We are a machinery ring that serves vegetable growers. We want a driverless, battery-electric tool carrier, without a cab, to take over seeding, hoeing and light cultivation with the implements our members already own.

1. Thirty machines a year. This is a premium product: durability comes before the lowest price, but regional workshops must be able to make and repair it.
2. Carry category 2 three-point implements to ISO 730 (56 mm balls, hooks 870 mm apart, 610 mm mast) of up to 1,600 kg, with the centre of mass 610 mm behind the hooks. Lift them at least 450 mm. They are up to 1.5 m wide at the widest track.
3. Pull 8 kN steadily at 5 km/h, and 15 kN briefly.
4. Supply implements with 15 kW at 540 rpm through a 1 3/8 inch six-spline stub, two double-acting oil services sharing 40 l/min through half-inch couplers, and 96 V and 24 V.
5. Set its own track in the field anywhere from 1,500 to 2,200 mm. At 2,200 mm, shift the implement 80 mm to either side.
6. Leave 600 mm of height over the middle 800 mm of the bed with the implement raised.
7. Turn round using no more than 4 m of headland beyond the rear wheels.
8. Work 12 hours on a charge at a mean draw of 5 kW.
9. Stop and stand fully loaded on a 15 degree slope.
10. Stop on touching a person or obstacle, and let anyone beside it stop it. No single wiring fault may defeat the stop.
11. Fit a trailer bed 2.0 by 4.3 m at its narrowest track. Height at most 2.1 m, empty mass at most 2,600 kg.
12. Electrical housings to IP65, against dust, mud and hosing.
13. Reach the electrics and main battery with hand tools.

**Design reasoning**

**Where the tool hangs**

The implement decides the layout. Its 1,600 kg weighs 15.7 kN, against a machine of at most 2,600 kg. If I hang it behind the machine with the hooks 1 m behind the rear axle, it takes 15.7 × 1.61 / 2.85 = 8.9 kN off the front wheels. If I hang it between the axles, with the hooks 620 mm behind the front axle, its mass lies 1,230 mm back and it adds 15.7 × 1.62 / 2.85 = 8.9 kN there. So the tool goes in the middle and the front wheels drive.

That gives a short body at the front and a long beam on each side, its floor 1,460 mm above the ground, with a leg down to a trailing rear wheel. I estimate four fifths of the empty machine on the front axle, so a loaded front wheel carries about 13.5 kN. I design for 15.

The price is that a tool must fit between the rear legs. At 2,200 mm of track they leave 2 × (1,100 − 241) = 1,718 mm. At 1,500 they leave only 1,018.

**Turning at the row's end**

With 45 degrees of lock the front corner would sweep about 5.9 m round the turning centre. Steering the rear wheels too would shorten that, but costs two more swivels. Instead the front wheels steer 90 degrees each way. At 69 degrees, turned opposite ways, they swing the machine about the middle of its rear axle. The bumper's corner then sweeps √(0.72² + 3.57²) = 3.64 m.

A cylinder on a plain crank has no lever left at the two ends of half a turn. Mine pushes an idler, which turns the 120 mm crank through a 160 mm coupler, and the lever stays between 57 and 129 mm. A 50/28 cylinder pulls 24 kN at 180 bar, so it gives at least 1.37 kN m. Scrubbing a standing tyre takes about 0.7 × 15 kN × 0.26 m / √8 = 0.97 kN m.

The kingpin runs through the middle of the tyre, so the drive doesn't pull on the steering. It is 90 mm with a 32 mm bore for the cables, in 42CrMo4. The peak pull of 9.6 kN acts 1,061 mm below the top of the leg's boss: 10.2 kN m, or 145 MPa. A side force of 10.5 kN, 0.7 of the wheel's load, gives 158. Two bronze bushes guide it and a 51118 thrust bearing carries the weight.

**The sliding track**

Swinging arms would change the wheelbase and the wheels' direction along with the track. Straight slides don't. Each beam has two tubes, 90 mm across with 20 mm walls and 377 mm apart, running in sleeves that cross the body. One tube alone would let the tool pitch the body about it.

With the load lifted, the rear tube takes about 30 kN. As a plain cantilever from the bush to the kingpin, 586 mm, that is 17.6 kN m and about 270 MPa. The head also holds the tube's outer end, so the real figure is lower. But S355 yields at 345 MPa in this wall, too near for a tool hanging over ruts. So the tubes are of quenched and tempered 42CrMo4, which yields at about 650, and their flanges are preheated for the weld.

Left and right tubes share a sleeve and almost meet at 1,500 mm of track. That fixes their length, and right out the two bearings of a tube stand only 137 mm apart. Separate sleeves would give more overlap, but would need four long bores and the room of the battery below. I accept the short base.

The tubes are bought as ground, chromed hollow rod. They bear on phosphor bronze: a flanged bush at the sleeve's mouth and a ring on the tube's inner end. A 70/35 cylinder between them pulls 52 kN and moves the beam only while the machine rolls. Its 450 mm stroke covers 1,500 to 2,400 mm, which leaves 100 mm of side shift at 2,200.

**Drive and legs**

Each front wheel has a bought 12 kW motor, a 90:1 wheel gearbox and a brake. Rated torque is 2,800 N m and peak is 4,200. On the 436 mm radius, the pair pushes 12.8 kN steadily and 19.3 at the peak. Rolling resistance on soil, at 8 percent of 38.3 kN, takes 3.1 of that. At 37 rpm the machine does 6 km/h.

The gearbox bolts to a single inboard leg, which leaves the tyre's outside free. The leg is a 25 mm plate between 20 mm cheeks. A fan in its cover cools the inverter and then the motor's fins.

The brakes come on in two steps, 25 N m and then 20 more, because all at once could lift the rear wheels of an empty machine. Together they hold 45 × 90 × 2 / 0.436 = 18.6 kN.

**Hitch, power and oil**

Two lower links of 30 mm plate each have a cylinder. At 39 kN on a lever of at least 470 mm, a link has 18 kN m. Half the load at the hooks needs 7.85 × 0.77 = 6.0, and I estimate 10 at the top of the lift, where the top link also pulls down. No shaft crosses the middle, because the power take-off lies there: a bought 18 kW gear motor at 540 rpm. An electric pump gives 50 l/min up to 105 bar. Each side's valve block works that side's three cylinders and two implement services.

The batteries hold 28 kWh in the body and 21 in each beam, 70 in all. An energy chain with an 80 mm bend takes cables and hoses to each beam. The packs in a beam feed their own wheel, so the chain's power cores carry only the difference, 160 A at most. Leads for the leg go down the kingpin.

**Making thirty a year**

Castings would need patterns for large parts that sell in tens. I build from laser-cut and bent S355, 5 mm for the beams' walls and up to 25 for the legs, MAG-welded. Most bores that need to be true are finished after welding. Heads and leg crowns are bored while they are still small weldments, and the long sleeves are ground through on a line bar. Most covers are DC01, the hood is 5052 aluminium, and the motor cowl is vacuum-formed ASA.

A bay in each beam opens upward to take the batteries, and an open box twists easily. So the 3 mm lid is structural, on a 10 mm frame under 38 M8 screws.

**Assembly and service**

The chassis gets its bushes, take-off, battery, electrics and hydraulics, then the hitch. Each leg is built with its drive and lifted into its beam from below. The tubes go into the sleeves, and the finished beams are screwed to them. Cables, hoses and hood come last. The hood comes off with three screws, and stays on two pegs until it is lifted. The main battery is screwed from below and slides out through the nose once the oil tank, the power box and the leads in front of it are off.

**Check against the brief**

1. Volume: the processes suit thirty a year, but the hours per machine have to be worked out. Cost: not costed. Workshops: cutting, bending and welding suit them, for repairs too, but who can grind the 1.29 m sleeves has to be asked. Durability: not shown until the welds' fatigue is calculated.
2. Hooks: met, 2 × 435 = 870 mm apart for 56 mm balls, and a 610 mm mast stays within 6 degrees of upright. Load: met on lifting force, with the slide's strength to be proved by a load test. Lift: met at 498 mm, though ISO 730 asks more of a category 2 tractor. Width: met at 1,718 mm with the beams unloaded sideways. At 80 mm of shift 29 mm stays free on the tight side, and about 2.4 kN sideways at a rear tyre would bend the beam that far. The 2.6 kN that I design the lid for gives 31 mm, so the beams need thicker plate, and that is to be tested.
3. Steady pull: 9.7 kN after rolling resistance, met on torque. Brief pull: 16.2 kN, or 19.3 − 1.8 = 17.5 with the tool on the ground, met on torque. At 15 kN the front wheels need a grip of 0.67 when they carry a full load, but 0.93 when the tool rests on the ground, which soil rarely gives: missed there. No cheap change cures that. At a grip of 0.6 the front wheels pull 0.6 × 18 − 1.8 = 9 kN: would that do for brief pulls with such tools? Steady grip and motor temperature are to be tested.
4. Supplies: met, with 18 kW, 50 l/min and both voltages. The take-off must run with the hitch near level, because its shaft slopes too steeply right down.
5. Track and side shift: met on travel. With a full load hanging, friction on the short bearing base could stall the cylinder, so that is to be tested. With the tool on the ground the load is less, but the rear tyre still scrubs 2.85 m back. Both cases must be calculated against the cylinder's 52 kN; if that is too little, it needs a larger bore.
6. Crop clearance: met, 690 mm under the take-off's fan and 922 mm between the motor covers at the narrowest track.
7. Headland: met, 3.64 m. Below 1,700 mm of track the hitch must be raised for full lock.
8. Endurance: 60 kWh needed, 86 percent of the nominal 70. Whether the packs give so much, their maker must state. Worn to 80 percent they hold 56, too few, so they must be larger or be replaced sooner.
9. Slope: 9.9 kN needed and 18.6 held, met on brake torque. Tyre grip is to be tested.
10. Stopping: four buttons and the wheels' contact edges act on two channels, one breaking the stop rail's plus and the other its return. So one wiring fault still leaves these a channel: met. The bumper's edge goes to the computer's safety controller. It isn't proof against such a fault until it has an 8k2 end resistor that the controller watches. Near obstacles the machine slows to 0.4 m/s and should stop in about 70 mm on level ground. Fully loaded down 15 degrees, the brakes' first step holds 25 × 90 × 2 / 0.436 = 10.3 kN against 9.9, so the machine would roll some 0.4 × 0.5 = 0.2 m before the second step comes, half a second later. So downhill the controller slows it to 0.1 m/s, from which it rolls some 0.1 × 0.5 = 0.05 m. The wheel feelers and the bumper have 110 mm of foam: a strip only 42 deep would be squeezed flat some 30 mm before the machine stands. To be tested. The rear wheels and the sides have no contact edge: missed there. Foam edges on the same two channels must go before and behind each rear wheel, behind each front wheel and along the beams' outer sides, with sensors that slow the machine there too. Their room beside the tool and on the trailer has to be worked out.
11. Height and mass: met at 1.88 m and 2,300 kg, which leaves 300 kg for the beams' thicker plate and the added edges. Length and width: 1.77 by 3.94 m, not counting the edges still to be added at the sides and rear wheels. With 110 mm of foam on both beams it is 1.72 + 0.22 = 1.94 m wide, and with edges set behind the rear wheels as the feelers are before the front ones, 3.94 + 0.19 = 4.13 m long. That leaves only 60 mm across the trailer, so it is to be checked once the edges are drawn.
12. IP65: to be tested. It applies to the electrics' own housings, since the bays are vented.
13. Access: met with hex keys: three screws hold the hood, three each leg's cover, eight the belly pan and 38 each beam's lid. The main battery weighs 176 kg and needs a lifting table.

Two weak spots remain in the beams. They are limber, about 12 mm per kN sideways at a rear tyre by estimate, and there is no suspension, so tyres and beam twist share uneven ground. The stress of that twist is still to be worked out. The lid's screws hold by friction alone, so their grip on a 15 degree side slope is to be tested.

The model that follows doesn't yet have the added edges and sensors, the beams' thicker plate or the bumper's end resistor. I can't release it for building until it has them and you have answered my question about the pull.

design.py (build123d, millimetres) builds the pieces and their assembly, and ends with product, the parts list, where each made piece names the folder of its shop programs. Its other words: bodies: what moves as one, the first standing still; joins: how the copies of a body hold; joints: a tree, each at 0 in the pose drawn; stops: copies that meet at the end of a range; loops: pins that close a linkage; couples: gears, screws, belts and cables; rolls: how it runs on the floor; cables: drawn only; order: each copy with the way it comes from, and how far; show: about six seconds of the product at work; along: threaded on before the wire is fixed; bends: pressed aside as the other moves; carries: the load of its use; yearly: how many are made in a year; spec: the ratings, loads, sizes and flows of such a product; drives: what moves each axis; tools: tool points with their payload. Part 1 of 6:

FILE: design.py
"""Autonomous electric tool carrier: a body between two sliding side beams, each on a steered, driven front wheel and a trailing rear wheel.

+x is the robot's left, +y is rearward; the origin is on the floor, midway between the kingpins.
Pieces of a beam or a front leg are drawn for the left side, about the kingpin, with +x outward.
"""
import functools
import math

from build123d import *


# ---------------------------------------------------------------- main sizes
HALF_TRACK, SLIDE = 1200, 450            # kingpin from the middle with the slide right out, and its stroke
WHEELBASE, AXLE, REAR_AXLE = 2850, 436, 371
STEERED, LOCK = 45, 90
SKIN, COVER, MESH, LID, PLATE = 5, 2, 1.5, 3, 10
CAP_HEAD = {3: (5.5, 2.5), 4: (7, 3), 5: (8.5, 4), 6: (10, 5), 8: (13, 6), 10: (16, 8), 12: (18, 10)}      # ISO 4762: head and key
BUTTON_HEAD = {4: (7.6, 2.2, 2.5), 5: (9.5, 2.75, 3), 6: (10.5, 3.3, 4), 8: (14, 4.4, 5), 10: (17.5, 5.5, 6)}      # ISO 7380: head, height and key
HEX_HEAD = {10: (16, 6.4)}               # ISO 4017: flats and height
CLEAR = {3: 3.4, 4: 4.5, 5: 5.5, 6: 6.6, 8: 9, 10: 11, 12: 13.5, 18: 19}      # ISO 273 clearance holes
WELD_GAP, RUN, PRESS = 0.3, 0.08, 0.06   # round a piece that is welded into a hole; running fit, off the shaft; press fit
EDGE_BREAK = 0.3                         # brushed onto the cut edges of every blank that is too long to tumble; not drawn
BUSH_PRESS, BUSH_CLOSES = 0.09, 0.07     # a bronze bush is pressed in with retaining compound, and its bore closes by so much
WELD_NUT = {8: (14, 6.5, 10.5, 0.9), 12: (19, 10, 14.8, 1.25)}      # DIN 929: flats, height, pilot and its height
NIPPLE, GUN_HOLE, DRAIN = 6, 18, 10      # thread of a DIN 71412 grease nipple, room for the gun's coupler, drain holes

# ---------------------------------------------------------------- side beam
OUTER, INNER, BAY, HEAD = 110, -50, -210, -75      # x of the outer face, and of the inner faces of beam, bay and head
TOP, UNDER, CHIN_Z, HEAD_TOP, KNEE_Z = 1717, 1460, 1110, 1345, 1455
LEG_OUTER, LEG_INNER, LEG_FOOT = -145, -235, 265
PAN_LINE = [(-262, 1248, 45), (-185, CHIN_Z, 45), (251, CHIN_Z, 60), (390, UNDER, 60)]
LINER_LINE = [(2575, UNDER, 70), (2712, 1137, 60), (2501, 848, 60), (2665, 475, 60), (2665, 350, 60), (2750, LEG_FOOT, 60)]
BACK_LINE = [(2935, LEG_FOOT, 60), (2985, 380, 60), (2774, 850, 60), (2985, 1135, 60), (2748, TOP, 80)]
BROW = (-96, TOP, 70)
OUTER_CRANK = [(OUTER, 1135, 70), (LEG_OUTER, 835, 70)]      # the dog-leg, seen from the front
INNER_CRANK = [(INNER, 1160, 70), (LEG_INNER, 925, 70)]
CRANK_TOP = 1220
LINER_START, LINER_END, BROW_END, NOSE_LAP = 2515, WHEELBASE - 10, -30, 26
BAY_END = [(958, UNDER), (1046, TOP)]
BAY_TOP_END = 1041
# The lid closes the beam's box. It lies flush on a sunk frame of 10 mm, and its screws grip by friction: 2.6 kN sideways at the rear tyre asks 3.5 kN of the worst one, which slips at 4.7.
HATCH_Y, HATCH_RIM, FRAME_TOP = (0, 960), 24, TOP - LID
LID_Y, LID_GAP = (-27, 1038), 3          # the gap leaves room for the frame's weld
LID_SCREWS = [(x, 20 + 75 * k) for x in (-140, 140) for k in range(14)] + [(x, -15) for x in range(-84, 85, 56)] + [(x, 1025) for x in range(-100, 101, 40)]
GUSSET_TIP = 8                           # curved gussets lead the bay's floor and top into the narrow beam
SADDLES, SADDLE = [(320, 1696), (640, 1696)], (20, 12, 10)      # two screws in the outer plate hold the saddles of the aerial's lead
CAP_HOLE, SOCKET_CAP_SCREWS = 50, 68     # under the cap a drift reaches the rear tube's end
HANDLE_Y, HANDLE_LONG, HANDLE_HIGH, HANDLE_WIDE = (285, 685), 140, 45, 25
AERIAL_AT, RECEIVER_Y = (INNER + 20, 1120), 935      # both stand clear of the packs, with room for a plug below
VENTS, VENT_Z, VENT_PITCH, VENT_WIDE = [(108, 435), (512, 840)], (1507, 1678), 45, 7
MARKERS = [(475, 1592), (2195, 1586)]
MARKER_SCREWS = 116
EYE_FRONT, EYE_REAR, EYE_HOLE, EYE_ROUND = (-105, 1738), (2750, 1735), 38, 33
STOP_CUPS = [(-34, 1304, 1), (2775, 1300, -1)]               # y, z and the way its blunt end points
CUP = [(-50, -57, 25), (44, -57, 14), (84, 55, 14), (-44, 57, 25), (-82, 2, 30)]
CUP_DEEP, CUP_FLOOR, STOP_AT, STOP_HOLE = 24, 3, (-28, 2), 22.5
GRILLE = [(62, 0), (62, -357, 8), (-53, -357, 8), (-165, -163, 10), (-165, 0)]      # on the head's front, down the slope from GRILLE_Z
GRILLE_Z, GRILLE_RIM, GRILLE_TAB = 1611, 14, [(-128, 0, 6), (-110, -22, 6), (6, -22, 6), (24, 0, 6)]
GRILLE_SCREWS = [(-93, -2), (-11, -2)]
MESH_PITCH, MESH_HOLE = 15, 10
POD = [(405, UNDER - 1), (372, 1358), (775, 1358), (885, UNDER - 1)]
POD_X, POD_SCREWS = 102, [(82, y) for y in (470, 630, 790)]
BULKHEAD_Y, FAN_WALL_Y, BEAM_FAN = (2125, 2480), -38, (-70, 1590)
FAN, FAN_SCREWS = 120, 105               # 120 mm axial fan
# Two posts, ahead of the linkage and behind it, reach from the head's deck across the bay's floor to its inner wall. At that side load no plate of head or beam passes 275 MPa.
FRONT_POST_Y, FRONT_POST_WINDOW = -160, (5, 1400, 130, 60)      # its window: x, z, width, height
POST_Y, POST_THICK, POST_ARM, POST_HOSE = 324, 20, 20, (80, 1405)      # the rear one is two plates, welded face to face, and its arm passes over the steering cylinder
POST_THROAT = -30                        # x of its throat, which the barrel clears with its piston home
WAY = (86, 155, 36, 76)                  # cable way up the head's outer wall: x, y, width, length

# ---------------------------------------------------------------- track slide
GUIDES, GUIDE_Z, GUIDE, GUIDE_WALL = (-147, 230), 1240, 90, 20
GUIDE_GROUND, GUIDE_LEAD_IN = GUIDE - 0.05, (2, 0.4)      # hard-chromed hollow rod as sold, ground to f7; the length and depth of the cone at each end
GUIDE_X = (-748, 60)                     # its ends
GUIDE_LEAN = (0, -21.6)                  # the rear flange follows the head's rear edge
GUIDE_FLANGE, GUIDE_SCREWS = (116, 190, 12), [(u, v) for u in (-25, 25) for v in (-75, 75)]
HEAD_PLATE, SOCKET, SOCKET_CAP, SOCKET_PILOT = 15, 110, 95, (102, 10)
# Each tube runs in a flanged bush at the sleeve's mouth and on a ring at its own inner end: they stand 137 apart right out, 237 at a track of 2200 and 587 right in.
SLEEVE, SLEEVE_BORE, SLEEVE_END = 120, 101, 644      # tube 120 x 10; both bores are ground right through on a line bar in the welded chassis, H8, to 0.05 on their pitch
BUSH_LONG, GUIDE_RING, RING_PIN = 60, 50, (12, 95)
BUSH_SLIP, BUSH_FLANGE, BUSH_PCD = 0.05, 10, 110      # the bush slides in, six screws hold it, and two threads in its flange jack it out
WIPER, WIPER_LIP = (98, 5), (95.5, 1.8)  # the wiper's groove in that flange, and the lip that keeps it there
GUIDE_PLAY = 0.25                        # in bush and ring
GREASE_X, BREATHER = 570, 4              # between bush and ring, and between the two tubes' ends
RAM_AT, RAM_SCREWS, RAM_END_SCREWS = (45, 1275), (50, 28), (27, 21)      # track cylinder
TRACK_RAM, RAM_GLAND = (70, 80, 35), 28  # bore, outside and rod
RAM_PIPE, RAM_NOTCH = (10, 47), (60, 28)      # the pipe to the rod's side and its distance from the axis; the reach and width of the notch that lets it through the shoulder
SHOULDER_THREADS = [(-37, 1325), (171, 1325)]      # M8, for accessories
# The energy chain lies on its side. Its bend runs half the stroke along a trough over the battery, from x = 395 to 170.
CHAIN_AT, CHAIN, CHAIN_LONG, CHAIN_SCREWS = (112, 1199), (54, 60), 500, 42
CHAIN_BEND, CHAIN_ANCHOR = 80, (395, 455)      # its radius, and where its fixed end lies along x
TROUGH_X, TROUGH_Y, TROUGH_HIGH, CHAIN_WINDOW_TOP = 85, (-82, 144), 40, 1334

# ---------------------------------------------------------------- steering
# The kingpin has no shoulder where it is bent most, between the leg's boss and the lower bush: 97 MPa at the rated pull, 145 at the peak.
KINGPIN, KINGPIN_TOP, KINGPIN_CONE = 90, 80, (1250, 1275)      # its two journals, and the cone between them
KINGPIN_BORE, CRANK_SEAT, KINGPIN_FLATS = 32, 74, 56
COLUMN, COLUMN_BUSH, THRUST = 120, 100, (90, 120, 22)     # seat for thrust ball bearing 51118
BOSS_Z, SEAT_Z, COLLAR_THICK, V_RING = (915, 1061), 935, 25, (134, 8)      # the collar hangs over the bearing, and a V-ring on the boss seals under it
COLUMN_Z, GREASE_Z = BOSS_Z[1] + THRUST[2], 1175
THRUST_RECESS = THRUST[1] + 1            # cut in the welded collar true to the column's bore, with room, so that the bearing centres itself on the kingpin
LEG_THREAD, CRANK_THREAD, HUB_THREAD = (65, 2), (50, 1.5), (35, 1.5)      # for slotted nuts
KEYWAY = 24.96                           # 25 P9
KEY, KEY_Z = (25, 14, 70), 975           # DIN 6885
WINDOW, WINDOW_Z = (24, 72), 980         # where the cables leave the kingpin
CRANK_Z, CRANK_THICK, PLAY = 1394, 25, 0.5
LINK_Z = CRANK_Z + CRANK_THICK / 2
CRANK_HOLE = (KINGPIN_FLATS + 0.06, CRANK_SEAT + 0.1, 8)
CRANK, CRANK_AT, COUPLER, IDLER = 120, 217, 160, 200
IDLER_PIVOT, IDLER_BOW, ANCHOR, SPACER_AT = (45, 90), 68, (-130, 720), 95
IDLER_THICK, IDLER_BOSS = 15, (45, 25)
PIN, PIN_HEAD, CLIP_GROOVE = 25, 32, (23.9, 1.5)             # groove for DIN 471
SHIM = (35, 3)                           # a pack of DIN 988 rings under each circlip, made up to suit its welded fork: 0 to 6 thick
PIN_SEAT, PIN_BUSH = (PIN + 0.05, 10), (28, 25)      # each pin is pressed into the plate under its head, and the other link turns on it in a lined bush
COUPLER_GAP = CRANK_THICK + 2 * PLAY
IDLER_GAP, EYE_GAP = COUPLER_GAP + 2 * PLATE + 2 * PLAY, 32
ANCHOR_LUG, ANCHOR_NOSE, ANCHOR_FOOT = (80, 96), 32, 1374
ENCODER_SCREWS = [(-20, 70), (-20, -70)]
SET_SCREW_Z, SET_FLAT = 1388, (KINGPIN_TOP / 2 - 1, 18)      # the encoder's sleeve is set against a flat: its distance from the axis, and its length

# ---------------------------------------------------------------- front leg and wheels
LEG_X, LEG_THICK, LEG_HALF, LEG_TOP, CHEEK_FOOT = -148, 25, 120, 1055, 643
LEG_BACK, CHEEK = LEG_X - LEG_THICK, 20  # 15 kN on the wheel and 0.7 of it sideways give 210 MPa at the neck and at the cheeks' foot
OCTAGON = [(148, CHEEK_FOOT), (167, 575), (167, 413), (95, 285)]
CHEEK_BACK = [(-178, LEG_TOP), (-255, 878), (-215, CHEEK_FOOT)]
CHEEK_TAIL = [(-209, CHEEK_FOOT), (-209, 560, 20), (-185, 500), (LEG_BACK, 500)]      # a rib down the plate's back, under the cowl
LEG_WINDOW = (150, 112, 12)              # the plate runs up to the leg's top and keeps the crown square under the wheel's pull; fan and cables pass this window: width, height, corner
FEELER_LEAD = (-196, 700)
NOSE = [(0, LEG_HALF + CHEEK), (100, 72)]
SOLE = [(100, 975), (LEG_X, 885)]        # the housing's sloping underside
GEAR_PILOT, GEAR_PCD, GEAR_RATIO = 220, 265, 90
LANTERN, LANTERN_WINDOWS = 196, (8, 45, -78, -46)      # the bore round the motor's fins; its windows: number, width, from and to
HUB_PCD, HUB_PILOT, HUB_BOLT = 205, 161, 18                  # six-bolt farm hub, M18 x 1.5; at 300 N m each bolt clamps 100 kN, and the six carry 9.2 kN m by friction
DISC, DISC_X, DISC_PCD, DISC_CAP = 465, 98, 136, 80
GLAND_AT, GLAND = (-75, 1005), (32, 1.5)       # thread for an M32 cable gland
LEG_FAN_AT, FAN_RING, RING_SCREWS = 88, (150, 122), 48
LEG_FAN, LEG_FAN_SCREWS = (127, 38), 113      # size and depth, and the pitch of its screws
COVER_BROW, COVER_FOOT, COVER_BAR = (16, 22), 660, (12, 29)      # the cover's top bend and the flange behind it, its lower edge, and how far a bar reaches above and below its screws
COVER_SCREWS = [(-80, 822), (80, 822), (0, 672)]
INVERTER_Z = 782
SHIELD = [(83, 89), (83, -24), (44, -96)]                    # half of it, about the axle
COWL_SPACER, COWL_DEEP, COWL_WALL = 41, 112, 2.8      # formed from 4 mm sheet
COWL_STEP, COWL_NECK, WASHER = COWL_SPACER + COWL_WALL, 9.5, (6.4, 12, 1.6)      # the screws clamp the spacers' necks, not the plastic; ISO 7089 M6
COWL_SCREWS = [(y, z) for y in (-1, 1) for y, z in ((y * 108, 100), (y * 76, -122))]
MOTOR_CORES, MOTOR_FINS, FIN_TIPS = (-20, 0, 20), [a for a in range(0, 360, 10) if abs(a - 90) > 20], (86, 96)      # the fins' radii in the cowl and in the lantern
SHIELD_SCREWS = [(s * y, z) for s in (-1, 1) for y, z in ((72, 79), (72, -21), (38, -86))]
# The wheel drive lies along z, outward, with z = 0 in the tyre's middle.
MOTOR_Z, MOTOR_EARS, MOTOR_PCD, BRAKE_Z, ENCODER_Z = (-232, -40), (-175, -165), 208, -268, -279
FEELER_Y, FEELER_Z, FEELER_X, FEELER_THICK = -495, 317, (-175, 135), 20      # the arm is as thick as the leg's plate: it bears 3 kN in line with the tyre, and 2 at the bar's end
FRONT_TYRE = dict(d=872, wide=260, rim=508, lugs=18, lug=32)       # 260/70 R20
REAR_TYRE = dict(d=742, wide=240, rim=406, lugs=16, lug=32)        # 240/70 R16
INNER_BEARING, OUTER_BEARING = (50, 80, 20), (40, 68, 19)      # 32010 and 32008
FRONT_DISC_X, REAR_DISC_X, HUB_FACE = 10, -20, 18
WHEEL_BOLT, CAP_PCD, CAP_FLANGE = 28, 84, 3
TRIM_FRONT, TRIM_REAR = (522, 500), (422, 402)

# ---------------------------------------------------------------- body
SIDE, SHOULDER, BELLY, DECK_Z, DECK_FOOT = 420, 640, 745, 1350, 1163
DECK_Y, SHOULDER_THICK = (-215, 330), 20
DECK_LINE = [(DECK_Y[1], DECK_FOOT), (DECK_Y[1], DECK_Z, 15), (DECK_Y[0], DECK_Z, 45), (DECK_Y[0], DECK_FOOT)]
TRAY_Z, TRAY_FRONT, WEB_X = 930, -455, 305
CONDUIT_AT = (-545, 0)
TRAY_WAYS = [(-265, -395, 110, 26), (-122, -250, 44, 36), (345, -275, 26, 26)]      # for the inverters' cores, the belly's leads and the bumper's
BELLY_FAN, BELLY_MID, PUMP_Y = (215, 825), 223, 42
SUCTION_AT, PRESSURE_AT = (BELLY_MID, -355), (287, 896)      # the pump's hoses through the tray and the belly's end
DECK_HATCH = (0, -20, 560, 170)
DECK_HATCH_SCREWS = [(x, DECK_HATCH[1] + y) for x in (-250, 0, 250) for y in (-97, 97)]
BELLY_SCREWS = [(x, y) for x in (-WEB_X, WEB_X) for y in (-300, -190, 40, 190)]
REAR_SCREWS = [(x, TRAY_Z - PLATE / 2) for x in (-280, 280)] + [(x, 1178) for x in (-62, 62)]
BEACON_Y = 150
CREASE = [(342, -603, 1188), (505, -420, 1214), (550, -243, 1250)]      # the hood's waist, front to rear
HOOD_FOOT = [(368, -439, 850), (419, -378, 850)]
HOOD_BROW = [(312, -553, 1287), (470, -410, 1311)]
HOOD_TOP_END = (-218, 1345)
HOOD_WINDOW = [(-640, 1130), (-405, 1166), (-296, 1183, 18), (-366, 909, 15), (-421, 909, 15), (-464, 1002, 15), (-640, 1000)]
HOOD_SEAM = [(-700, 1060), (-380, 1060), (-340, 1140), (-100, 1140)]      # butt weld across the window's stiles, ground flush
CHIN_END = [(-340, BELLY), (-380, HOOD_FOOT[0][2] - 2)]
LIDAR_SCREWS = [(-30, 0), (30, 0)]
HOOD_PITCH, HOOD_HOLE = 18, 12
HOOD_LOCK_Z, HOOD_BRACKET_X, HOOD_SCREW_Y = 872, 465, -250
HOOD_PEG, HOOD_PEG_HOLE = 14, 12         # a peg and a screw stand so far to each side of a bracket's middle: the hood hangs on the pegs when it is unscrewed
KEY_SWITCH_Z, KEY_SWITCH_SCREWS = 775, [(-24, 0), (24, 0)]
CHIN_LAMP_AT = (335, 785)
PANEL_LINE = [(SIDE, HOOD_FOOT[0][2]), (516, DECK_FOOT, 50), (559, DECK_FOOT)]      # the side panel's inside, seen from the front
FACET_TIP, FACET_TOP, HOOD_GAP = (620, DECK_Y[0], DECK_FOOT), (540, DECK_Y[0], 1303), 4      # two facets close the corner between hood and shoulder
HOOD_END = [(-332, HOOD_FOOT[0][2]), CREASE[2][1:]]
FAIRING = (200, 58, 22)                  # length, and height at the front and the rear
LIDAR_Y, HOOD_MARKER = -480, (410, -483, 1253)
BUMPER_Y, BUMPER_Z, BUMPER_HALF, BUMPER_BAR, BUMPER_ROOT = -590, 735, 720, (30, 40, 2), (403, -378, 800)
BUMPER_BAR_HALF = BUMPER_HALF - 10

# ---------------------------------------------------------------- hitch and power take-off
PIVOT, LIFT_PIN, HOOK = (-86, 790), (430, 495), (620, 480)
LIFT_TOP, LUG_TOP = (430, 1300), 1316    # the cylinder's eye, so high that the raised link stays under its gland, and the lugs' upper edge in the deck
LIFT = (-13, 26.5)                       # 500 at the hooks
LINK_X, LINK_END_X, LINK_THICK, LINK_SLOPE = 385, 308, 30, -31      # 160 MPa under 16.5 kN of draft, or under 4 kN sideways on one hook
LINK_CRANK, LINK_BEND = (325, 475), 240  # along the link from its pivot, and the inside radius
LINK = [(-142, 762, 45), (423, 432, 30), (535, 450, 10), (520, 546, 10), (407, 550, 30), (-25, 835), (-125, 842, 45)]
LIFT_X, HOOK_X, HOOK_THICK, HOOK_ROOT = 360, 435, 20, 545    # category 2: hooks 870 apart
STRUT, STRUT_AT, PIVOT_SHAFT, LINK_HUB, LINK_HUB_X = 50, (495, 490), 50, 70, (316, 404)
# Each link turns on a shaft of its own, between the chassis plate and the web, and has its own cylinder; the cross pin only locates the shaft.
SHAFT_GROUND, SHAFT_X, CROSS_PIN = PIVOT_SHAFT - 0.06, (2 * LIFT_X - SIDE - 14, SIDE + 14), 16
PIVOT_BUSH, PIVOT_PLAY, PIVOT_GREASE, PIVOT_TIE_Y = 58, 0.2, SIDE + 8, -170
# Over the whole lift a category 2 mast, 610 high, stays within 6 degrees of upright; it leans forward by 4.5 when raised.
TOP_PIVOT, TOP_LINK, TOP_LINK_ROD, TOP_LINK_BODY = (370, 1225), 340, 30, (44, 60)      # the body's diameter, and how far it ends short of each ball
TOP_BALL, TOP_BALL_BORE, TOP_BALL_WIDE = 50, 25.7, 51      # ISO 730 category 2, at the implement's end; the machine's ball fits a link pin and its fork
TOP_SWAY = 8                             # a tilt of 3 degrees swings the link by 5.4
TOP_CLIP_Z, TOP_CLIP = 1315, (25, 1.2)   # the spring clip that holds the link upright: its width and thickness
PTO_Y, PTO_Z, PTO_RATIO, PTO_PLATE = -56, 785, 6, 15      # the stub ends 565 ahead of the level hooks, as ISO 730 asks of category 2
PTO_SCREWS, PTO_POST = [(x, y) for x in (-111, 111) for y in (-60, 60)], (97, 145.5)
GUARD_END, GUARD_FOOT = 150, PTO_Z - 85  # ISO 500 type 1 shield: 285 wide inside, 132 over the axis, and 30 past the stub

# ---------------------------------------------------------------- bought units on feet: length, width, height, screw
EAR, FOOT, PACK_FOOT = 22, 4, 6
UNITS = {"Bay battery": (770, 230, 235, 8), "Oil tank": (420, 165, 325, 8), "Power box": (170, 150, 260, 6), "Fuse box": (120, 100, 65, 5),
         "Navigation computer": (140, 110, 70, 6), "Auxiliary inverter": (165, 120, 75, 6), "Converter": (140, 110, 70, 6), "Buffer battery": (165, 120, 140, 6),
         "Pump unit": (500, 116, 160, 8), "Control box": (210, 100, 55, 5), "Socket panel": (140, 100, 60, 5),
         "Charge socket": (110, 120, 85, 5), "Beam node": (70, 90, 45, 5), "Traction inverter": (110, 190, 42, 6), "Radio": (90, 70, 30, 5), "Edge relay": (80, 55, 40, 5)}
MAIN_PACK, PACK_Y, PACK_SCREWS = (790, 520, 215), 25, [(x, y) for x in (-375, 375) for y in (-225, 225)]      # slides in from the nose, and is screwed from below
VALVE, VALVE_AT, VALVE_SECTION, VALVE_SCREWS = (236, 150, 85), (201, 1215), 42, [(u, v) for u in (-107, 107) for v in (-10, 57)]
SLIM_PACK, SLIM_AT = (130, 950, 235), (23, 1160)
SLIM_SCREWS = [(x, y) for x in (-48, 48) for y in (35, 915)]
BEAM_BOX, BEAM_BOX_Y, BEAM_BOX_SCREWS = (130, 100, 200), 985, [(x, y) for x in (-48, 48) for y in (20, 80)]      # between a beam's two packs, screwed from below
BOARD, BOARD_HOLE, BOARD_SCREWS = (150, 76, 1.6), 3.2, [(x, y) for x in (-70, 0, 70) for y in (-33, 33)]
BOX_GLANDS, BOX_GLAND_HIGH, GROMMET = range(-65, 66, 26), 30, 44
BOX_LID_SCREWS = [(x, y) for x in (-98, 98) for y in (-43, 43)]


# ================================================================ geometry helpers
def toward(a, b, run):
    """The point that lies run from a on the way to b."""
    k = run / math.dist(a[:2], b[:2])
    return (a[0] + k * (b[0] - a[0]), a[1] + k * (b[1] - a[1]))


def level(a, b, v):
    """The point of the line through a and b at height v."""
    return (a[0] + (b[0] - a[0]) * (v - a[1]) / (b[1] - a[1]), v)


def polar(r, degrees, about=(0, 0)):
    return (about[0] + r * math.cos(math.radians(degrees)), about[1] + r * math.sin(math.radians(degrees)))


def heading(a, b):
    return math.degrees(math.atan2(b[1] - a[1], b[0] - a[0]))


def circle_of(count, d, start=0):
    return [polar(d / 2, start + 360 * k / count) for k in range(count)]


def square_of(pitch, about=(0, 0)):
    return [(about[0] + u, about[1] + v) for u in (-pitch / 2, pitch / 2) for v in (-pitch / 2, pitch / 2)]


def corners_of(half, about):
    return [(about[0] + u * half[0], about[1] + v * half[1]) for u in (-1, 1) for v in (-1, 1)]


def both_halves(half, radius=0):
    """A symmetric outline from its right half."""
    return [(p[0], p[1], *(p[2:] or [radius])) for p in half] + [(-p[0], p[1], *(p[2:] or [radius])) for p in half[::-1]]


def turns(points, closed):
    """Each corner with the ways into it and out of it, its radius, and the angle by which the line turns left there."""
    spots = [Vector(p[0], p[1]) for p in points]
    for k, p in enumerate(spots):
        into, out = (p - spots[k - 1]).normalized(), (spots[(k + 1) % len(spots)] - p).normalized()
        if not closed and k in (0, len(spots) - 1):
            into = out = out if k == 0 else into
        yield p, into, out, (points[k][2:] or [0])[0], math.atan2(into.cross(out).Z, into.dot(out))


def path(points, closed=False):
    """Lines through the points (u, v) or (u, v, radius), rounded at the corners."""
    ends, edges = [], []
    for p, into, out, radius, angle in turns(points, closed):
        run = radius * math.tan(abs(angle) / 2)
        ends.append((p - into * run, p + out * run))
        if run > 1e-6:
            edges.append(Edge.make_tangent_arc(p - into * run, into, p + out * run))
    for a, b in zip(ends, ends[1:] + ends[:closed]):
        if (b[0] - a[1]).length > 1e-6:
            edges.append(Edge.make_line(a[1], b[0]))
    return Wire(edges)


def outline(points):
    face = Face(path(points, True))
    return face if face.normal_at().Z > 0 else -face


def shifted(points, by, closed=False):
    """The same line, moved to its left."""
    moved = []
    for p, into, out, radius, angle in turns(points, closed):
        way = (into + out) / (1 + into.dot(out))
        moved.append((p.X - way.Y * by, p.Y + way.X * by, max(radius - math.copysign(1, angle) * by, 0) if radius and angle else 0))
    return moved


def band(points, thick):
    """The section of a bent strip that lies to the left of the line."""
    return outline(shifted(points, 0) + shifted(points, thick)[::-1])


def prism(plane, face, half=4000):
    return Solid.extrude((plane.offset(-half) * face), plane.z_dir * 2 * half)


def sheet_on(faces, thick, way):
    """Sheet with square-cut edges on a surface; it lies on the side of the largest face that way points to."""
    shell = Shell(faces) if len(faces) > 1 else faces[0]
    main = shell.faces().filter_by(GeomType.PLANE).sort_by(SortBy.AREA)[-1]
    return Solid.thicken(shell, math.copysign(thick, main.normal_at().dot(way(main) if callable(way) else Vector(way))))


def folded(plane, points, thick, trim):
    """Sheet that is bent along the line in that plane, lies to its left, and is cut to the solid trim."""
    faces = [Face.extrude(plane.offset(-4000) * edge, plane.z_dir * 8000) for edge in path(points).edges()]
    left = plane * path(shifted(points, thick))
    return sheet_on([f for face in faces for f in (face & trim).faces()], thick, lambda main: left.closest_points(near := (plane * path(points)).closest_points(main.center())[0])[0] - near)


def holes(d, points):
    with Locations(*points):
        Circle(d / 2, mode=Mode.SUBTRACT)


def opening(u, v, wide, high, radius):
    with Locations((u, v)):
        RectangleRounded(wide, high, radius, mode=Mode.SUBTRACT)


def drilled(plane, d, points, deep):
    """Holes through the part in hand, from that plane, deep to each side."""
    with Locations(*[plane.location * Pos(u, v) for u, v in points]):
        Cylinder(d / 2, 2 * deep, mode=Mode.SUBTRACT)


def perforation(corners, pitch, margin):
    """Centres of staggered holes that stay margin inside a convex outline."""
    rise, sides = pitch * math.sqrt(3) / 2, [(p, out) for p, _, out, _, _ in turns(corners, True)]
    hand = math.copysign(1, sum(t[4] for t in turns(corners, True)))
    grid = [(pitch * (i + j % 2 / 2), rise * j) for j in range(-40, 41) for i in range(-40, 41)]
    return [g for g in grid if all(hand * out.cross(Vector(g) - p).Z >= margin for p, out in sides)]


def stepped(start, steps, inside=False, edge=1):
    """(radius, z) along a turned face of (diameter, up to z) steps, with its outer corners chamfered; grooves keep square flanks. A step without a diameter is a cone between its neighbours."""
    sign, line, begin = -1 if inside else 1, [], start
    narrow = [0 < k < len(steps) - 1 and end - steps[k - 1][1] <= 6 and all(step[0] for step in steps[k - 1:k + 2]) and sign * d < min(sign * steps[k - 1][0], sign * steps[k + 1][0]) for k, (d, end) in enumerate(steps)]
    for k, (d, end) in enumerate(steps):
        if d:
            falls = [edge if not 0 <= n < len(steps) else 0 if narrow[n] or not steps[n][0] else max(min(edge, sign * (d - steps[n][0]) / 2), 0) for n in (k - 1, k + 1)]
            line += [(d / 2 - sign * falls[0], begin), (d / 2, begin + falls[0]), (d / 2, end - falls[1]), (d / 2 - sign * falls[1], end)]
        begin = end
    return [p for k, p in enumerate(line) if k == 0 or math.dist(p, line[k - 1]) > 1e-6]


def half_section(start, outside, inside=(), edge=1):
    """Half the section of a round piece along z, to be revolved."""
    bore = stepped(start, inside, True, edge) if inside else [(0, start), (0, outside[-1][1])]
    return Plane.XZ * outline(stepped(start, outside, False, edge) + bore[::-1])


def facing(point, normal, x_dir=None):
    """A place whose z points along the normal."""
    return Plane(origin=point, x_dir=x_dir, z_dir=normal).location


def plane_through(a, b, c):
    """The plane through three points of the hood, with its normal outward and its x level."""
    normal = (Vector(b) - Vector(a)).cross(Vector(c) - Vector(a)).normalized()
    normal *= math.copysign(1, normal.dot(Vector(a) - Vector(0, -250, 1100)))
    return Plane(a, Vector(0, 0, 1).cross(normal), normal)


def other_side(p):
    return (-p[0], *p[1:])


ALONG_X = Plane.YZ.location              # a round piece drawn along z lies along +x, with its x along +y

# ================================================================ places worked out from the sizes
FRONT_LEAN = heading(PAN_LINE[0], BROW)
GRILLE_PLANE = Plane((0, *level(BROW, PAN_LINE[0], GRILLE_Z)), (1, 0, 0), (0, *polar(1, FRONT_LEAN + 90)))
BAY_MID, BAY_WIDE, BEAM_WIDE = (OUTER + BAY) / 2, OUTER - BAY - 2 * SKIN, OUTER - INNER - 2 * SKIN
FLOOR_FRONT = level(*shifted([BROW, PAN_LINE[0]], SKIN), UNDER + SKIN)[0] + 0.3
HEAD_LINE = shifted([level(BROW, PAN_LINE[0], HEAD_TOP + 20), *PAN_LINE[:3], level(*PAN_LINE[2:], HEAD_TOP + 20)], SKIN + 0.2)
HEAD_ENDS = level(*HEAD_LINE[:2], HEAD_TOP), level(*HEAD_LINE[3:], HEAD_TOP)
COVER_SLOPE = Plane((toward(*CHEEK_BACK[1::-1], LEG_FAN_AT)[0], 0, toward(*CHEEK_BACK[1::-1], LEG_FAN_AT)[1]), (0, -1, 0),
                    (polar(1, heading(*CHEEK_BACK[:2]) - 90)[0], 0, polar(1, heading(*CHEEK_BACK[:2]) - 90)[1]))
COVER_FLAT = [Plane((level(*CHEEK_BACK[1:], z)[0], y, z), (0, -1, 0), (polar(1, heading(*CHEEK_BACK[1:]) - 90)[0], 0, polar(1, heading(*CHEEK_BACK[1:]) - 90)[1])) for y, z in COVER_SCREWS]
LOWER_PLANES = [plane_through(CREASE[0], other_side(CREASE[0]), HOOD_FOOT[0])] + [plane_through(*map(f, p)) for p in ((*CREASE[:2], HOOD_FOOT[0]), (*CREASE[1:], HOOD_FOOT[1])) for f in (tuple, other_side)]
UPPER_PLANES = [plane_through(CREASE[0], other_side(CREASE[0]), HOOD_BROW[0])] + [plane_through(*map(f, p)) for p in ((*CREASE[:2], HOOD_BROW[0]), (*CREASE[1:], HOOD_BROW[1])) for f in (tuple, other_side)]
HOOD_SLOPE = heading(HOOD_BROW[0][1:], HOOD_TOP_END)


def on_hood_top(y, x=0):
    """The plane of the hood top's underside, with its origin at x and y."""
    z = HOOD_BROW[0][2] + (y - HOOD_BROW[0][1]) * math.tan(math.radians(HOOD_SLOPE))
    return Plane((x, y, z), (1, 0, 0), (0, *polar(1, HOOD_SLOPE + 90)))


def on_plane(plane, point):
    """That plane with its origin moved under the point."""
    return Plane(Vector(point) - plane.z_dir * (Vector(point) - plane.origin).dot(plane.z_dir), plane.x_dir, plane.z_dir)


HOOD_LOCK = on_plane(LOWER_PLANES[0], (0, *level(CREASE[0][1:], HOOD_FOOT[0][1:], HOOD_LOCK_Z)))
KEY_SWITCH = on_plane(LOWER_PLANES[0], (0, *level(CREASE[0][1:], HOOD_FOOT[0][1:], KEY_SWITCH_Z)))
CHIN_LAMP = on_plane(LOWER_PLANES[0], (CHIN_LAMP_AT[0], *level(CREASE[0][1:], HOOD_FOOT[0][1:], CHIN_LAMP_AT[1])))
HOOD_EDGE = [tuple(LOWER_PLANES[3].intersect(Axis((0, y, z), (1, 0, 0))) + Vector(0, HOOD_GAP, 0)) for y, z in HOOD_END]      # just behind the hood's rear edge
FACET_PLANES = {"Lower facet": plane_through(FACET_TIP, *HOOD_EDGE), "Upper facet": plane_through(FACET_TIP, HOOD_EDGE[1], FACET_TOP)}
HOOD_MARKERS = [on_plane(UPPER_PLANES[1], HOOD_MARKER), on_plane(UPPER_PLANES[2], other_side(HOOD_MARKER))]
HOOD_MARKERS = [Plane(p.origin, Vector(f(CREASE[1])) - Vector(f(CREASE[0])), p.z_dir) for p, f in zip(HOOD_MARKERS, (tuple, other_side))]


def linkage(angle):
    """Crank pin and rod pin of the steering linkage when the left wheel is turned out by that angle."""
    crank = polar(CRANK, CRANK_AT + angle)
    span = math.dist(crank, IDLER_PIVOT)
    spread = math.degrees(math.acos((COUPLER ** 2 + span ** 2 - IDLER ** 2) / (2 * COUPLER * span)))
    return crank, polar(COUPLER, heading(crank, IDLER_PIVOT) + spread, crank)


def lift_length(angle):
    return math.dist(LIFT_TOP, polar(math.dist(PIVOT, LIFT_PIN), heading(PIVOT, LIFT_PIN) + angle, PIVOT))


# cylinders: bore, outside, rod, closed length, stroke
STEER_LENGTHS = [math.dist(ANCHOR, linkage(a)[1]) for a in (-LOCK, LOCK)]
STEER_RAM = (50, 60, 28, math.floor(STEER_LENGTHS[0]) - 3, math.ceil(STEER_LENGTHS[1] - STEER_LENGTHS[0]) + 7)
LIFT_RAM = (63, 75, 35, math.floor(lift_length(LIFT[1])) - 3, math.ceil(lift_length(LIFT[0]) - lift_length(LIFT[1])) + 7)
PISTON, RAM_BASE = 20, 55

RAM_HOLES, RAM_END_HOLES = corners_of(RAM_SCREWS, RAM_AT), corners_of(RAM_END_SCREWS, RAM_AT)
CHAIN_HOLES = [(CHAIN_AT[0], CHAIN_AT[1] + v * CHAIN_SCREWS) for v in (-1, 1)]
CHAIN_FIXED_Y, CHAIN_FLOOR = CHAIN_AT[0] - 2 * CHAIN_BEND, DECK_FOOT + SKIN
CHAIN_END_HOLES = [(CHAIN_ANCHOR[1] - 15, CHAIN_FIXED_Y + y) for y in (-23, 23)]
COLLAR_Z = LEG_TOP + V_RING[1]
CUP_RIM = shifted(CUP, WELD_GAP / 2, True)
KEY_FLOOR = KINGPIN / 2 - 9              # DIN 6885 depths, in shaft and hub
KEYWAY_TOP = KINGPIN / 2 + 5.4
GEAR_SCREWS = circle_of(8, GEAR_PCD, 22.5)
LEG_SILL = SOLE[1][1] + 18
NOSE_LINE = [(NOSE[0][0] + 3, -NOSE[0][1] + 2), (NOSE[1][0], -NOSE[1][1], 15), (*NOSE[1], 15), (NOSE[0][0] + 3, NOSE[0][1] - 2)]
SOLE_SLOPE = heading(*SOLE[::-1])
SOLE_PLANE = Plane((0, 0, level(*[p[::-1] for p in SOLE], 0)[0] + 1), (polar(1, SOLE_SLOPE)[0], 0, polar(1, SOLE_SLOPE)[1]), (-polar(1, SOLE_SLOPE)[1], 0, polar(1, SOLE_SLOPE)[0]))
HUB_BOLTS = circle_of(6, HUB_PCD)
LUG_X = [x + s * (EYE_GAP + PLATE) / 2 for x in (-LIFT_X, LIFT_X) for s in (-1, 1)]
TOP_LUG_X = [s * (IDLER_GAP + IDLER_THICK) / 2 for s in (-1, 1)]
ARM_WAY = heading((0, 0), tuple(LOWER_PLANES[1].z_dir))
ARM_ROOT = on_plane(LOWER_PLANES[1], BUMPER_ROOT).origin
STRUT_X = (LINK_END_X + LINK_THICK / 2, HOOK_X - HOOK_THICK / 2)
LINK_BOSS_X, HOOK_BOSS_X = (STRUT_X[0], LIFT_X - EYE_GAP / 2), (LIFT_X + EYE_GAP / 2, STRUT_X[1])
ANCHOR_BACK = ANCHOR[1] - ANCHOR_NOSE + ANCHOR_LUG[1]
SLIM_HOLES = [(SLIM_AT[0] + x, SLIM_AT[1] + y) for x, y in SLIM_SCREWS]
BEAM_BOX_HOLES = [(SLIM_AT[0] + x, BEAM_BOX_Y + y) for x, y in BEAM_BOX_SCREWS]
SOCKET_CAP_HOLES = [(GUIDES[1] + y, GUIDE_Z + z) for y, z in circle_of(6, SOCKET_CAP_SCREWS, 20)]
BUSH_SCREWS, JACK_THREADS = circle_of(6, BUSH_PCD), circle_of(2, BUSH_PCD, 90)
MOTOR_SCREWS = circle_of(4, MOTOR_PCD, 45)
CAP_SCREWS = circle_of(3, CAP_PCD)
PACK_HOLES = [(x, PACK_Y + y) for x, y in PACK_SCREWS]
TOP_LINK_RANGE = (-math.degrees(math.asin((TOP_PIVOT[0] - DECK_Y[1] - LID - TOP_LINK_BODY[0] / 2) / (TOP_LINK - TOP_LINK_BODY[1]))), 180)      # from the rear cover up into its clip

BAY_UNITS = {"Bay battery": [Pos(-62, 522, UNDER + SKIN) * Rot(0, 0, 90)], "Beam node": [Pos(-125, 58, UNDER + SKIN)]}
FAN_WALL_UNITS = {name: [facing((x, FAN_WALL_Y + SKIN / 2, z), (0, 1, 0), (0, 0, 1))] for name, x, z in (("Radio", 62, 1627), ("Edge relay", -168, 1620))}
TRAY_UNITS = {"Oil tank": [Pos(95, -372.5, TRAY_Z)], "Power box": [Pos(-251, -375, TRAY_Z)]}
HUNG_UNITS = {name: [Pos(x * BELLY_MID, y, TRAY_Z - PLATE) * Rot(180, 0, 0) * Rot(0, 0, 90) for y in ys] for name, x, ys in
              (("Pump unit", 1, [PUMP_Y]), ("Auxiliary inverter", -1, [-270, -55]), ("Buffer battery", -1, [160]))}
WALL_UNITS = {name: [Pos(x, DECK_Y[0], z) * Rot(90, 0, 0)] for name, x, z in (("Control box", -308, 1245), ("Fuse box", -25, 1250), ("Navigation computer", 152, 1248), ("Converter", 343, 1248))}
SOCKETS_PLACE = Pos(-200, DECK_Y[1] + LID, 1000) * Rot(-90, 0, 0)
VALVE_PLACE = facing((VALVE_AT[0], DECK_Y[1], VALVE_AT[1]), (0, 1, 0), (-1, 0, 0))
CHARGE_AT, CHARGE_LEAD = (555, -60), (575, -28)
BACKED = {"Bay battery": (WELD_NUT[8][2], 16), "Socket panel": (CLEAR[5], 16)}      # threads behind the plate: its hole, and the screw's length
INVERTER_PLACE = Pos(LEG_BACK, 0, INVERTER_Z) * Rot(0, -90, 0)


def feet(name, place=Location()):
    """Where a unit's four screws stand."""
    long, wide, _, _ = UNITS[name]
    return [place * Pos(x * (long + EAR) / 2, y * (wide / 2 - 14)) for x in (-1, 1) for y in (-1, 1)]


def foot_of(name):
    return PACK_FOOT if name == "Bay battery" else FOOT


def screw_hole(name):
    """Tapped, unless the plate is thinner than the screw."""
    return BACKED[name][0] if name in BACKED else UNITS[name][3]


def holes_for(units):
    for name, places in units.items():
        holes(screw_hole(name), [(f.position.X, f.position.Y) for place in places for f in feet(name, place)])


# ================================================================ turned pieces: where each starts, its outside and its bore, as (diameter, up to z)
def pin_steps(grip):
    groove = grip + SHIM[1] + 0.2
    return (-4, [(PIN_HEAD, 0), (PIN_SEAT[0], PIN_SEAT[1] - 1), (None, PIN_SEAT[1]), (PIN - RUN, groove), (CLIP_GROOVE[0], groove + CLIP_GROOVE[1]), (PIN - RUN, grip + SHIM[1] + 4.5)], (), 0.8)


GRIPS = {"Crank pin": COUPLER_GAP + 2 * PLATE, "Link pin": IDLER_GAP + 2 * IDLER_THICK, "Eye pin": EYE_GAP + 2 * PLATE, "Lift pin": HOOK_X + HOOK_THICK / 2 - LINK_END_X + LINK_THICK / 2}
KINGPIN_Z = (BOSS_Z[0] - 15, CRANK_Z + CRANK_THICK + 14)
SOCKET_LONG = OUTER - SKIN - HEAD - HEAD_PLATE
TURNED = {
    "Socket": (-SOCKET_PILOT[1], [(SOCKET_PILOT[0] - WELD_GAP, 0), (SOCKET, SOCKET_LONG)], [(GUIDE, GUIDE_X[1] - HEAD - HEAD_PLATE - 4), (GUIDE + 2, SOCKET_LONG)]),
    "Steering column": (COLUMN_Z, [(COLUMN, HEAD_TOP)], [(COLUMN_BUSH, HEAD_TOP)], 0.5),
    "Lower kingpin bush": (0, [(COLUMN_BUSH + BUSH_PRESS, BUSH_LONG - 1)], [(KINGPIN + BUSH_CLOSES, BUSH_LONG - 1)]),
    "Upper kingpin bush": (1 - BUSH_LONG, [(COLUMN_BUSH + BUSH_PRESS, 0), (110, 5)], [(KINGPIN_TOP + BUSH_CLOSES, 5)]),
    "Kingpin": (KINGPIN_Z[0], [(LEG_THREAD[0], BOSS_Z[0] + 1), (62, BOSS_Z[0] + 6), (LEG_THREAD[0], SEAT_Z), (KINGPIN + PRESS, BOSS_Z[1] - 1), (None, BOSS_Z[1]), (KINGPIN - RUN, KINGPIN_CONE[0]), (None, KINGPIN_CONE[1]), (KINGPIN_TOP - RUN, CRANK_Z),
                               (CRANK_SEAT, CRANK_Z + CRANK_THICK - 1), (47.6, CRANK_Z + CRANK_THICK + 2), (CRANK_THREAD[0], KINGPIN_Z[1])], [(KINGPIN_BORE, KINGPIN_Z[1])]),
    "Leg boss": (BOSS_Z[0], [(COLUMN, BOSS_Z[1])], [(LEG_THREAD[0] + 1, SEAT_Z), (KINGPIN, BOSS_Z[1])]),
    "Idler hub": (HEAD_TOP + PLAY, [(36, LINK_Z - IDLER_GAP / 2), (44, LINK_Z + IDLER_GAP / 2), (36, UNDER - PLAY)], [(PIN_BUSH[0], UNDER - PLAY)], 0.5),
    "Coupler spacer": (-COUPLER_GAP / 2 - 8, [(14, -COUPLER_GAP / 2), (20, COUPLER_GAP / 2), (14, COUPLER_GAP / 2 + 8)], (), 0.5),
    "Guide bush": (-BUSH_LONG, [(SLEEVE_BORE - BUSH_SLIP, 0), (SLEEVE, BUSH_FLANGE)],
                   [(GUIDE_GROUND + GUIDE_PLAY, BUSH_FLANGE - WIPER_LIP[1] - WIPER[1]), (WIPER[0], BUSH_FLANGE - WIPER_LIP[1]), (WIPER_LIP[0], BUSH_FLANGE)], 0.5),
    "Guide ring": (0, [(SLEEVE_BORE - GUIDE_PLAY, GUIDE_RING)], [(GUIDE_GROUND - PRESS, GUIDE_RING)]),
    "Stub axle": (LEG_INNER - 6, [(60, LEG_OUTER), (75, LEG_OUTER + 12), (60, -100), (INNER_BEARING[0] - 0.02, -75), (OUTER_BEARING[0] - 0.02, 6), (32.6, 9), (HUB_THREAD[0], 24)], ()),
    "Rear hub": (-118, [(110, REAR_DISC_X - 18), (240, REAR_DISC_X), (HUB_PILOT - 0.2, HUB_FACE)], [(84.9, -104), (INNER_BEARING[1] - PRESS, -80), (73, -30), (61, -10), (OUTER_BEARING[1] - PRESS, HUB_FACE)]),
    "Pivot boss": (SIDE - PLATE - 1, [(LINK_HUB, SIDE + 16)], [(PIVOT_BUSH, SIDE + 16)]),
    "Pivot bush": (LINK_HUB_X[1] + PLAY, [(66, SIDE - PLATE - 1), (PIVOT_BUSH + BUSH_PRESS, SIDE + 15)], [(PIVOT_SHAFT + BUSH_CLOSES + PIVOT_PLAY, SIDE + 15)], 0.5),
    "Link hub": (LINK_HUB_X[0], [(LINK_HUB, LINK_HUB_X[1])], [(PIVOT_SHAFT, LINK_HUB_X[1])]),
    **{name: pin_steps(grip) for name, grip in GRIPS.items()},
}
CROSS_PIN_X = LINK_HUB_X[0] + 18


# ================================================================ side beam: 5 mm plate, welded
def vent_slots():
    """Two fields of slots that slope at 45 degrees."""
    slots, high = [], VENT_Z[1] - VENT_Z[0]
    for front, rear in VENTS:
        for k in range(-4, 8):
            foot = front + 10 + k * VENT_PITCH
            a, b = max(foot, front), min(foot + high, rear)
            if b - a > 20:
                slots.append(Pos((a + b) / 2, VENT_Z[0] + (a + b) / 2 - foot) * Rot(0, 0, 45) * SlotCenterToCenter((b - a) * math.sqrt(2), VENT_WIDE, mode=Mode.PRIVATE))
    return slots


def cup_outline(y, z, way):
    return [(y + way * u, z + v, r) for u, v, r in CUP]


def leg_side(crank, way):
    """The dog-leg of one side plate, which lies on that way of its outer face."""
    line = [(crank[0][0], CRANK_TOP), *crank, (crank[1][0], LEG_FOOT - 20)]
    return folded(Plane.XZ, line[::way], SKIN, prism(Plane.YZ, outline([LINER_LINE[0][:2], *LINER_LINE[1:], *BACK_LINE[:4], BACK_LINE[4][:2]])))


def above_crank():
    return [LINER_LINE[0], level(*LINER_LINE[:2], CRANK_TOP), level(*BACK_LINE[3:], CRANK_TOP), BACK_LINE[4]]

@functools.cache
def make_outer_plate_left():
    with BuildPart() as part:
        with BuildSketch(Plane.YZ.offset(OUTER)):
            add(outline([*PAN_LINE, *above_crank(), BROW]))
            add(vent_slots(), mode=Mode.SUBTRACT)
            with Locations(MARKERS[0]):
                Rectangle(MARKER_SCREWS + 36, 52)
            for cup in STOP_CUPS:
                add(outline(cup_outline(*cup)), mode=Mode.SUBTRACT)
            holes(4, [(y + u * MARKER_SCREWS / 2, z) for y, z in MARKERS for u in (-1, 1)])
            holes(8, MARKERS)
            holes(CLEAR[5], SADDLES)
            holes(CAP_HOLE, [(GUIDES[1], GUIDE_Z)])
            holes(4, SOCKET_CAP_HOLES)
        extrude(amount=-SKIN)
        add(leg_side(OUTER_CRANK, -1))
        drilled(Plane.YZ.offset(LEG_OUTER), 60 + WELD_GAP, [(WHEELBASE, REAR_AXLE)], 20)
    return part.part


def make_outer_plate_right():
    return mirror(make_outer_plate_left(), Plane.YZ)


@functools.cache
def make_inner_plate_left():
    with BuildPart() as part:
        with BuildSketch(Plane.YZ.offset(INNER)):
            add(outline([BAY_END[0], *above_crank(), BAY_END[1]]))
        extrude(amount=SKIN)
        add(leg_side(INNER_CRANK, 1))
        drilled(Plane.YZ.offset(LEG_INNER), 60 + WELD_GAP, [(WHEELBASE, REAR_AXLE)], 20)
    return part.part


def make_inner_plate_right():
    return mirror(make_inner_plate_left(), Plane.YZ)


def between_plates():
    """The room between the side plates, seen from the front; it is a little narrower in the dog-leg, where a square-cut edge needs it."""
    sides = []
    for crank, way in ((OUTER_CRANK, -1), (INNER_CRANK, 1)):
        line = shifted([(crank[0][0], TOP + 20), *crank, (crank[1][0], LEG_FOOT - 20)], way * SKIN)
        sides.append([(x, z - way * 3.2, r) for x, z, r in line][::way])
    return prism(Plane.XZ, outline(sides[0] + sides[1]))


@functools.cache
def make_leg_liner_left():
    with BuildPart() as part:
        add(folded(Plane.YZ, [(LINER_START, UNDER), *LINER_LINE, (LINER_END, LEG_FOOT)], SKIN, between_plates()))
    return part.part


def make_leg_liner_right():
    return mirror(make_leg_liner_left(), Plane.YZ)


@functools.cache
def make_beam_back_left():
    with BuildPart() as part:
        add(folded(Plane.YZ, [(LINER_END, LEG_FOOT), *BACK_LINE, (BAY_TOP_END, TOP)], SKIN, between_plates()))
        drilled(Plane.XY.offset(TOP), WELD_NUT[12][2], [AERIAL_AT], 10)
        drilled(Plane.XY.offset(LEG_FOOT), DRAIN, [((LEG_OUTER + LEG_INNER) / 2, WHEELBASE + 15)], 10)
    return part.part


def make_beam_back_right():
    return mirror(make_beam_back_left(), Plane.YZ)


def make_bay_wall():
    with BuildPart() as part:
        with BuildSketch(Plane.YZ):
            add(outline([level(BROW, PAN_LINE[0], UNDER), *BAY_END, BROW]))
            add(vent_slots(), mode=Mode.SUBTRACT)
        extrude(amount=SKIN / 2, both=True)
    return part.part


def make_bay_end():
    with BuildPart() as part:
        with BuildSketch(Plane.YZ):
            add(band([level(*BAY_END, UNDER + SKIN), level(*BAY_END, FRAME_TOP - PLATE - 1.7)], SKIN))
        extrude(amount=(INNER - BAY) / 2, both=True)
    return part.part


def make_beam_floor():
    with BuildPart() as part:
        with BuildSketch():
            add(outline([(OUTER - SKIN, FLOOR_FRONT), (OUTER - SKIN, LINER_START), (INNER + SKIN, LINER_START), (INNER + SKIN, BAY_END[0][0]), (BAY + SKIN, BAY_END[0][0]), (BAY + SKIN, FLOOR_FRONT)]))
            holes(GROMMET, [(0, 0)])
            holes(PIN, [IDLER_PIVOT])
            opening(WAY[0] + 10, WAY[1], WAY[2] + 20, WAY[3], 8)
            opening(-112, -122, 150, 54, 26)
            holes_for(BAY_UNITS)
            holes(CLEAR[8], SLIM_HOLES)
            holes(CLEAR[6], BEAM_BOX_HOLES)
            holes(5, POD_SCREWS)
        extrude(amount=SKIN / 2, both=True)
    return part.part


def make_bay_top():
    with BuildPart() as part:
        with BuildSketch():
            with Locations((0, (BROW_END + BAY_TOP_END) / 2)):
                Rectangle(BAY_WIDE, BAY_TOP_END - BROW_END)
            opening(0, sum(HATCH_Y) / 2, BAY_WIDE - 2 * HATCH_RIM, HATCH_Y[1] - HATCH_Y[0], 20)
            holes(8, LID_SCREWS)
        extrude(amount=-PLATE)
    return part.part


def make_bay_gusset():
    """Lies behind the bay, from y = 0, against the beam's inner plate."""
    reach = INNER - BAY - SKIN
    with BuildPart() as part:
        with BuildSketch():
            with Locations((INNER, 0)):
                Rectangle(reach, reach, align=(Align.MAX, Align.MIN))
            holes(2 * (reach - GUSSET_TIP), [(INNER - reach, reach)])
        extrude(amount=SKIN / 2, both=True)
    return part.part


@functools.cache
def make_head_front_left():
    nose_end = toward(*PAN_LINE[:2], NOSE_LAP)
    width = outline([(OUTER - SKIN, TOP + 20), (BAY + SKIN, TOP + 20), (BAY + SKIN, UNDER - 1), (BAY, UNDER - 1), (BAY, KNEE_Z - 6), (HEAD - 8, 1268), (HEAD - 8, 1200), (OUTER - SKIN, 1200)])
    with BuildPart() as part:
        add(folded(Plane.YZ, [(BROW_END, TOP), BROW, PAN_LINE[0], nose_end], SKIN, prism(Plane.XZ, width)))
        with BuildSketch(GRILLE_PLANE):
            add(outline([(GRILLE[0][0], -20, 8), *GRILLE[1:4], (GRILLE[4][0], -20, 8)]))
        extrude(amount=-2 * SKIN, mode=Mode.SUBTRACT)
        drilled(GRILLE_PLANE, 5, GRILLE_SCREWS, 10)
    return part.part


def make_head_front_right():
    return mirror(make_head_front_left(), Plane.YZ)


def grille_rim():
    return outline([(u, v, r or 14) for u, v, r in shifted(GRILLE, GRILLE_RIM, True)])
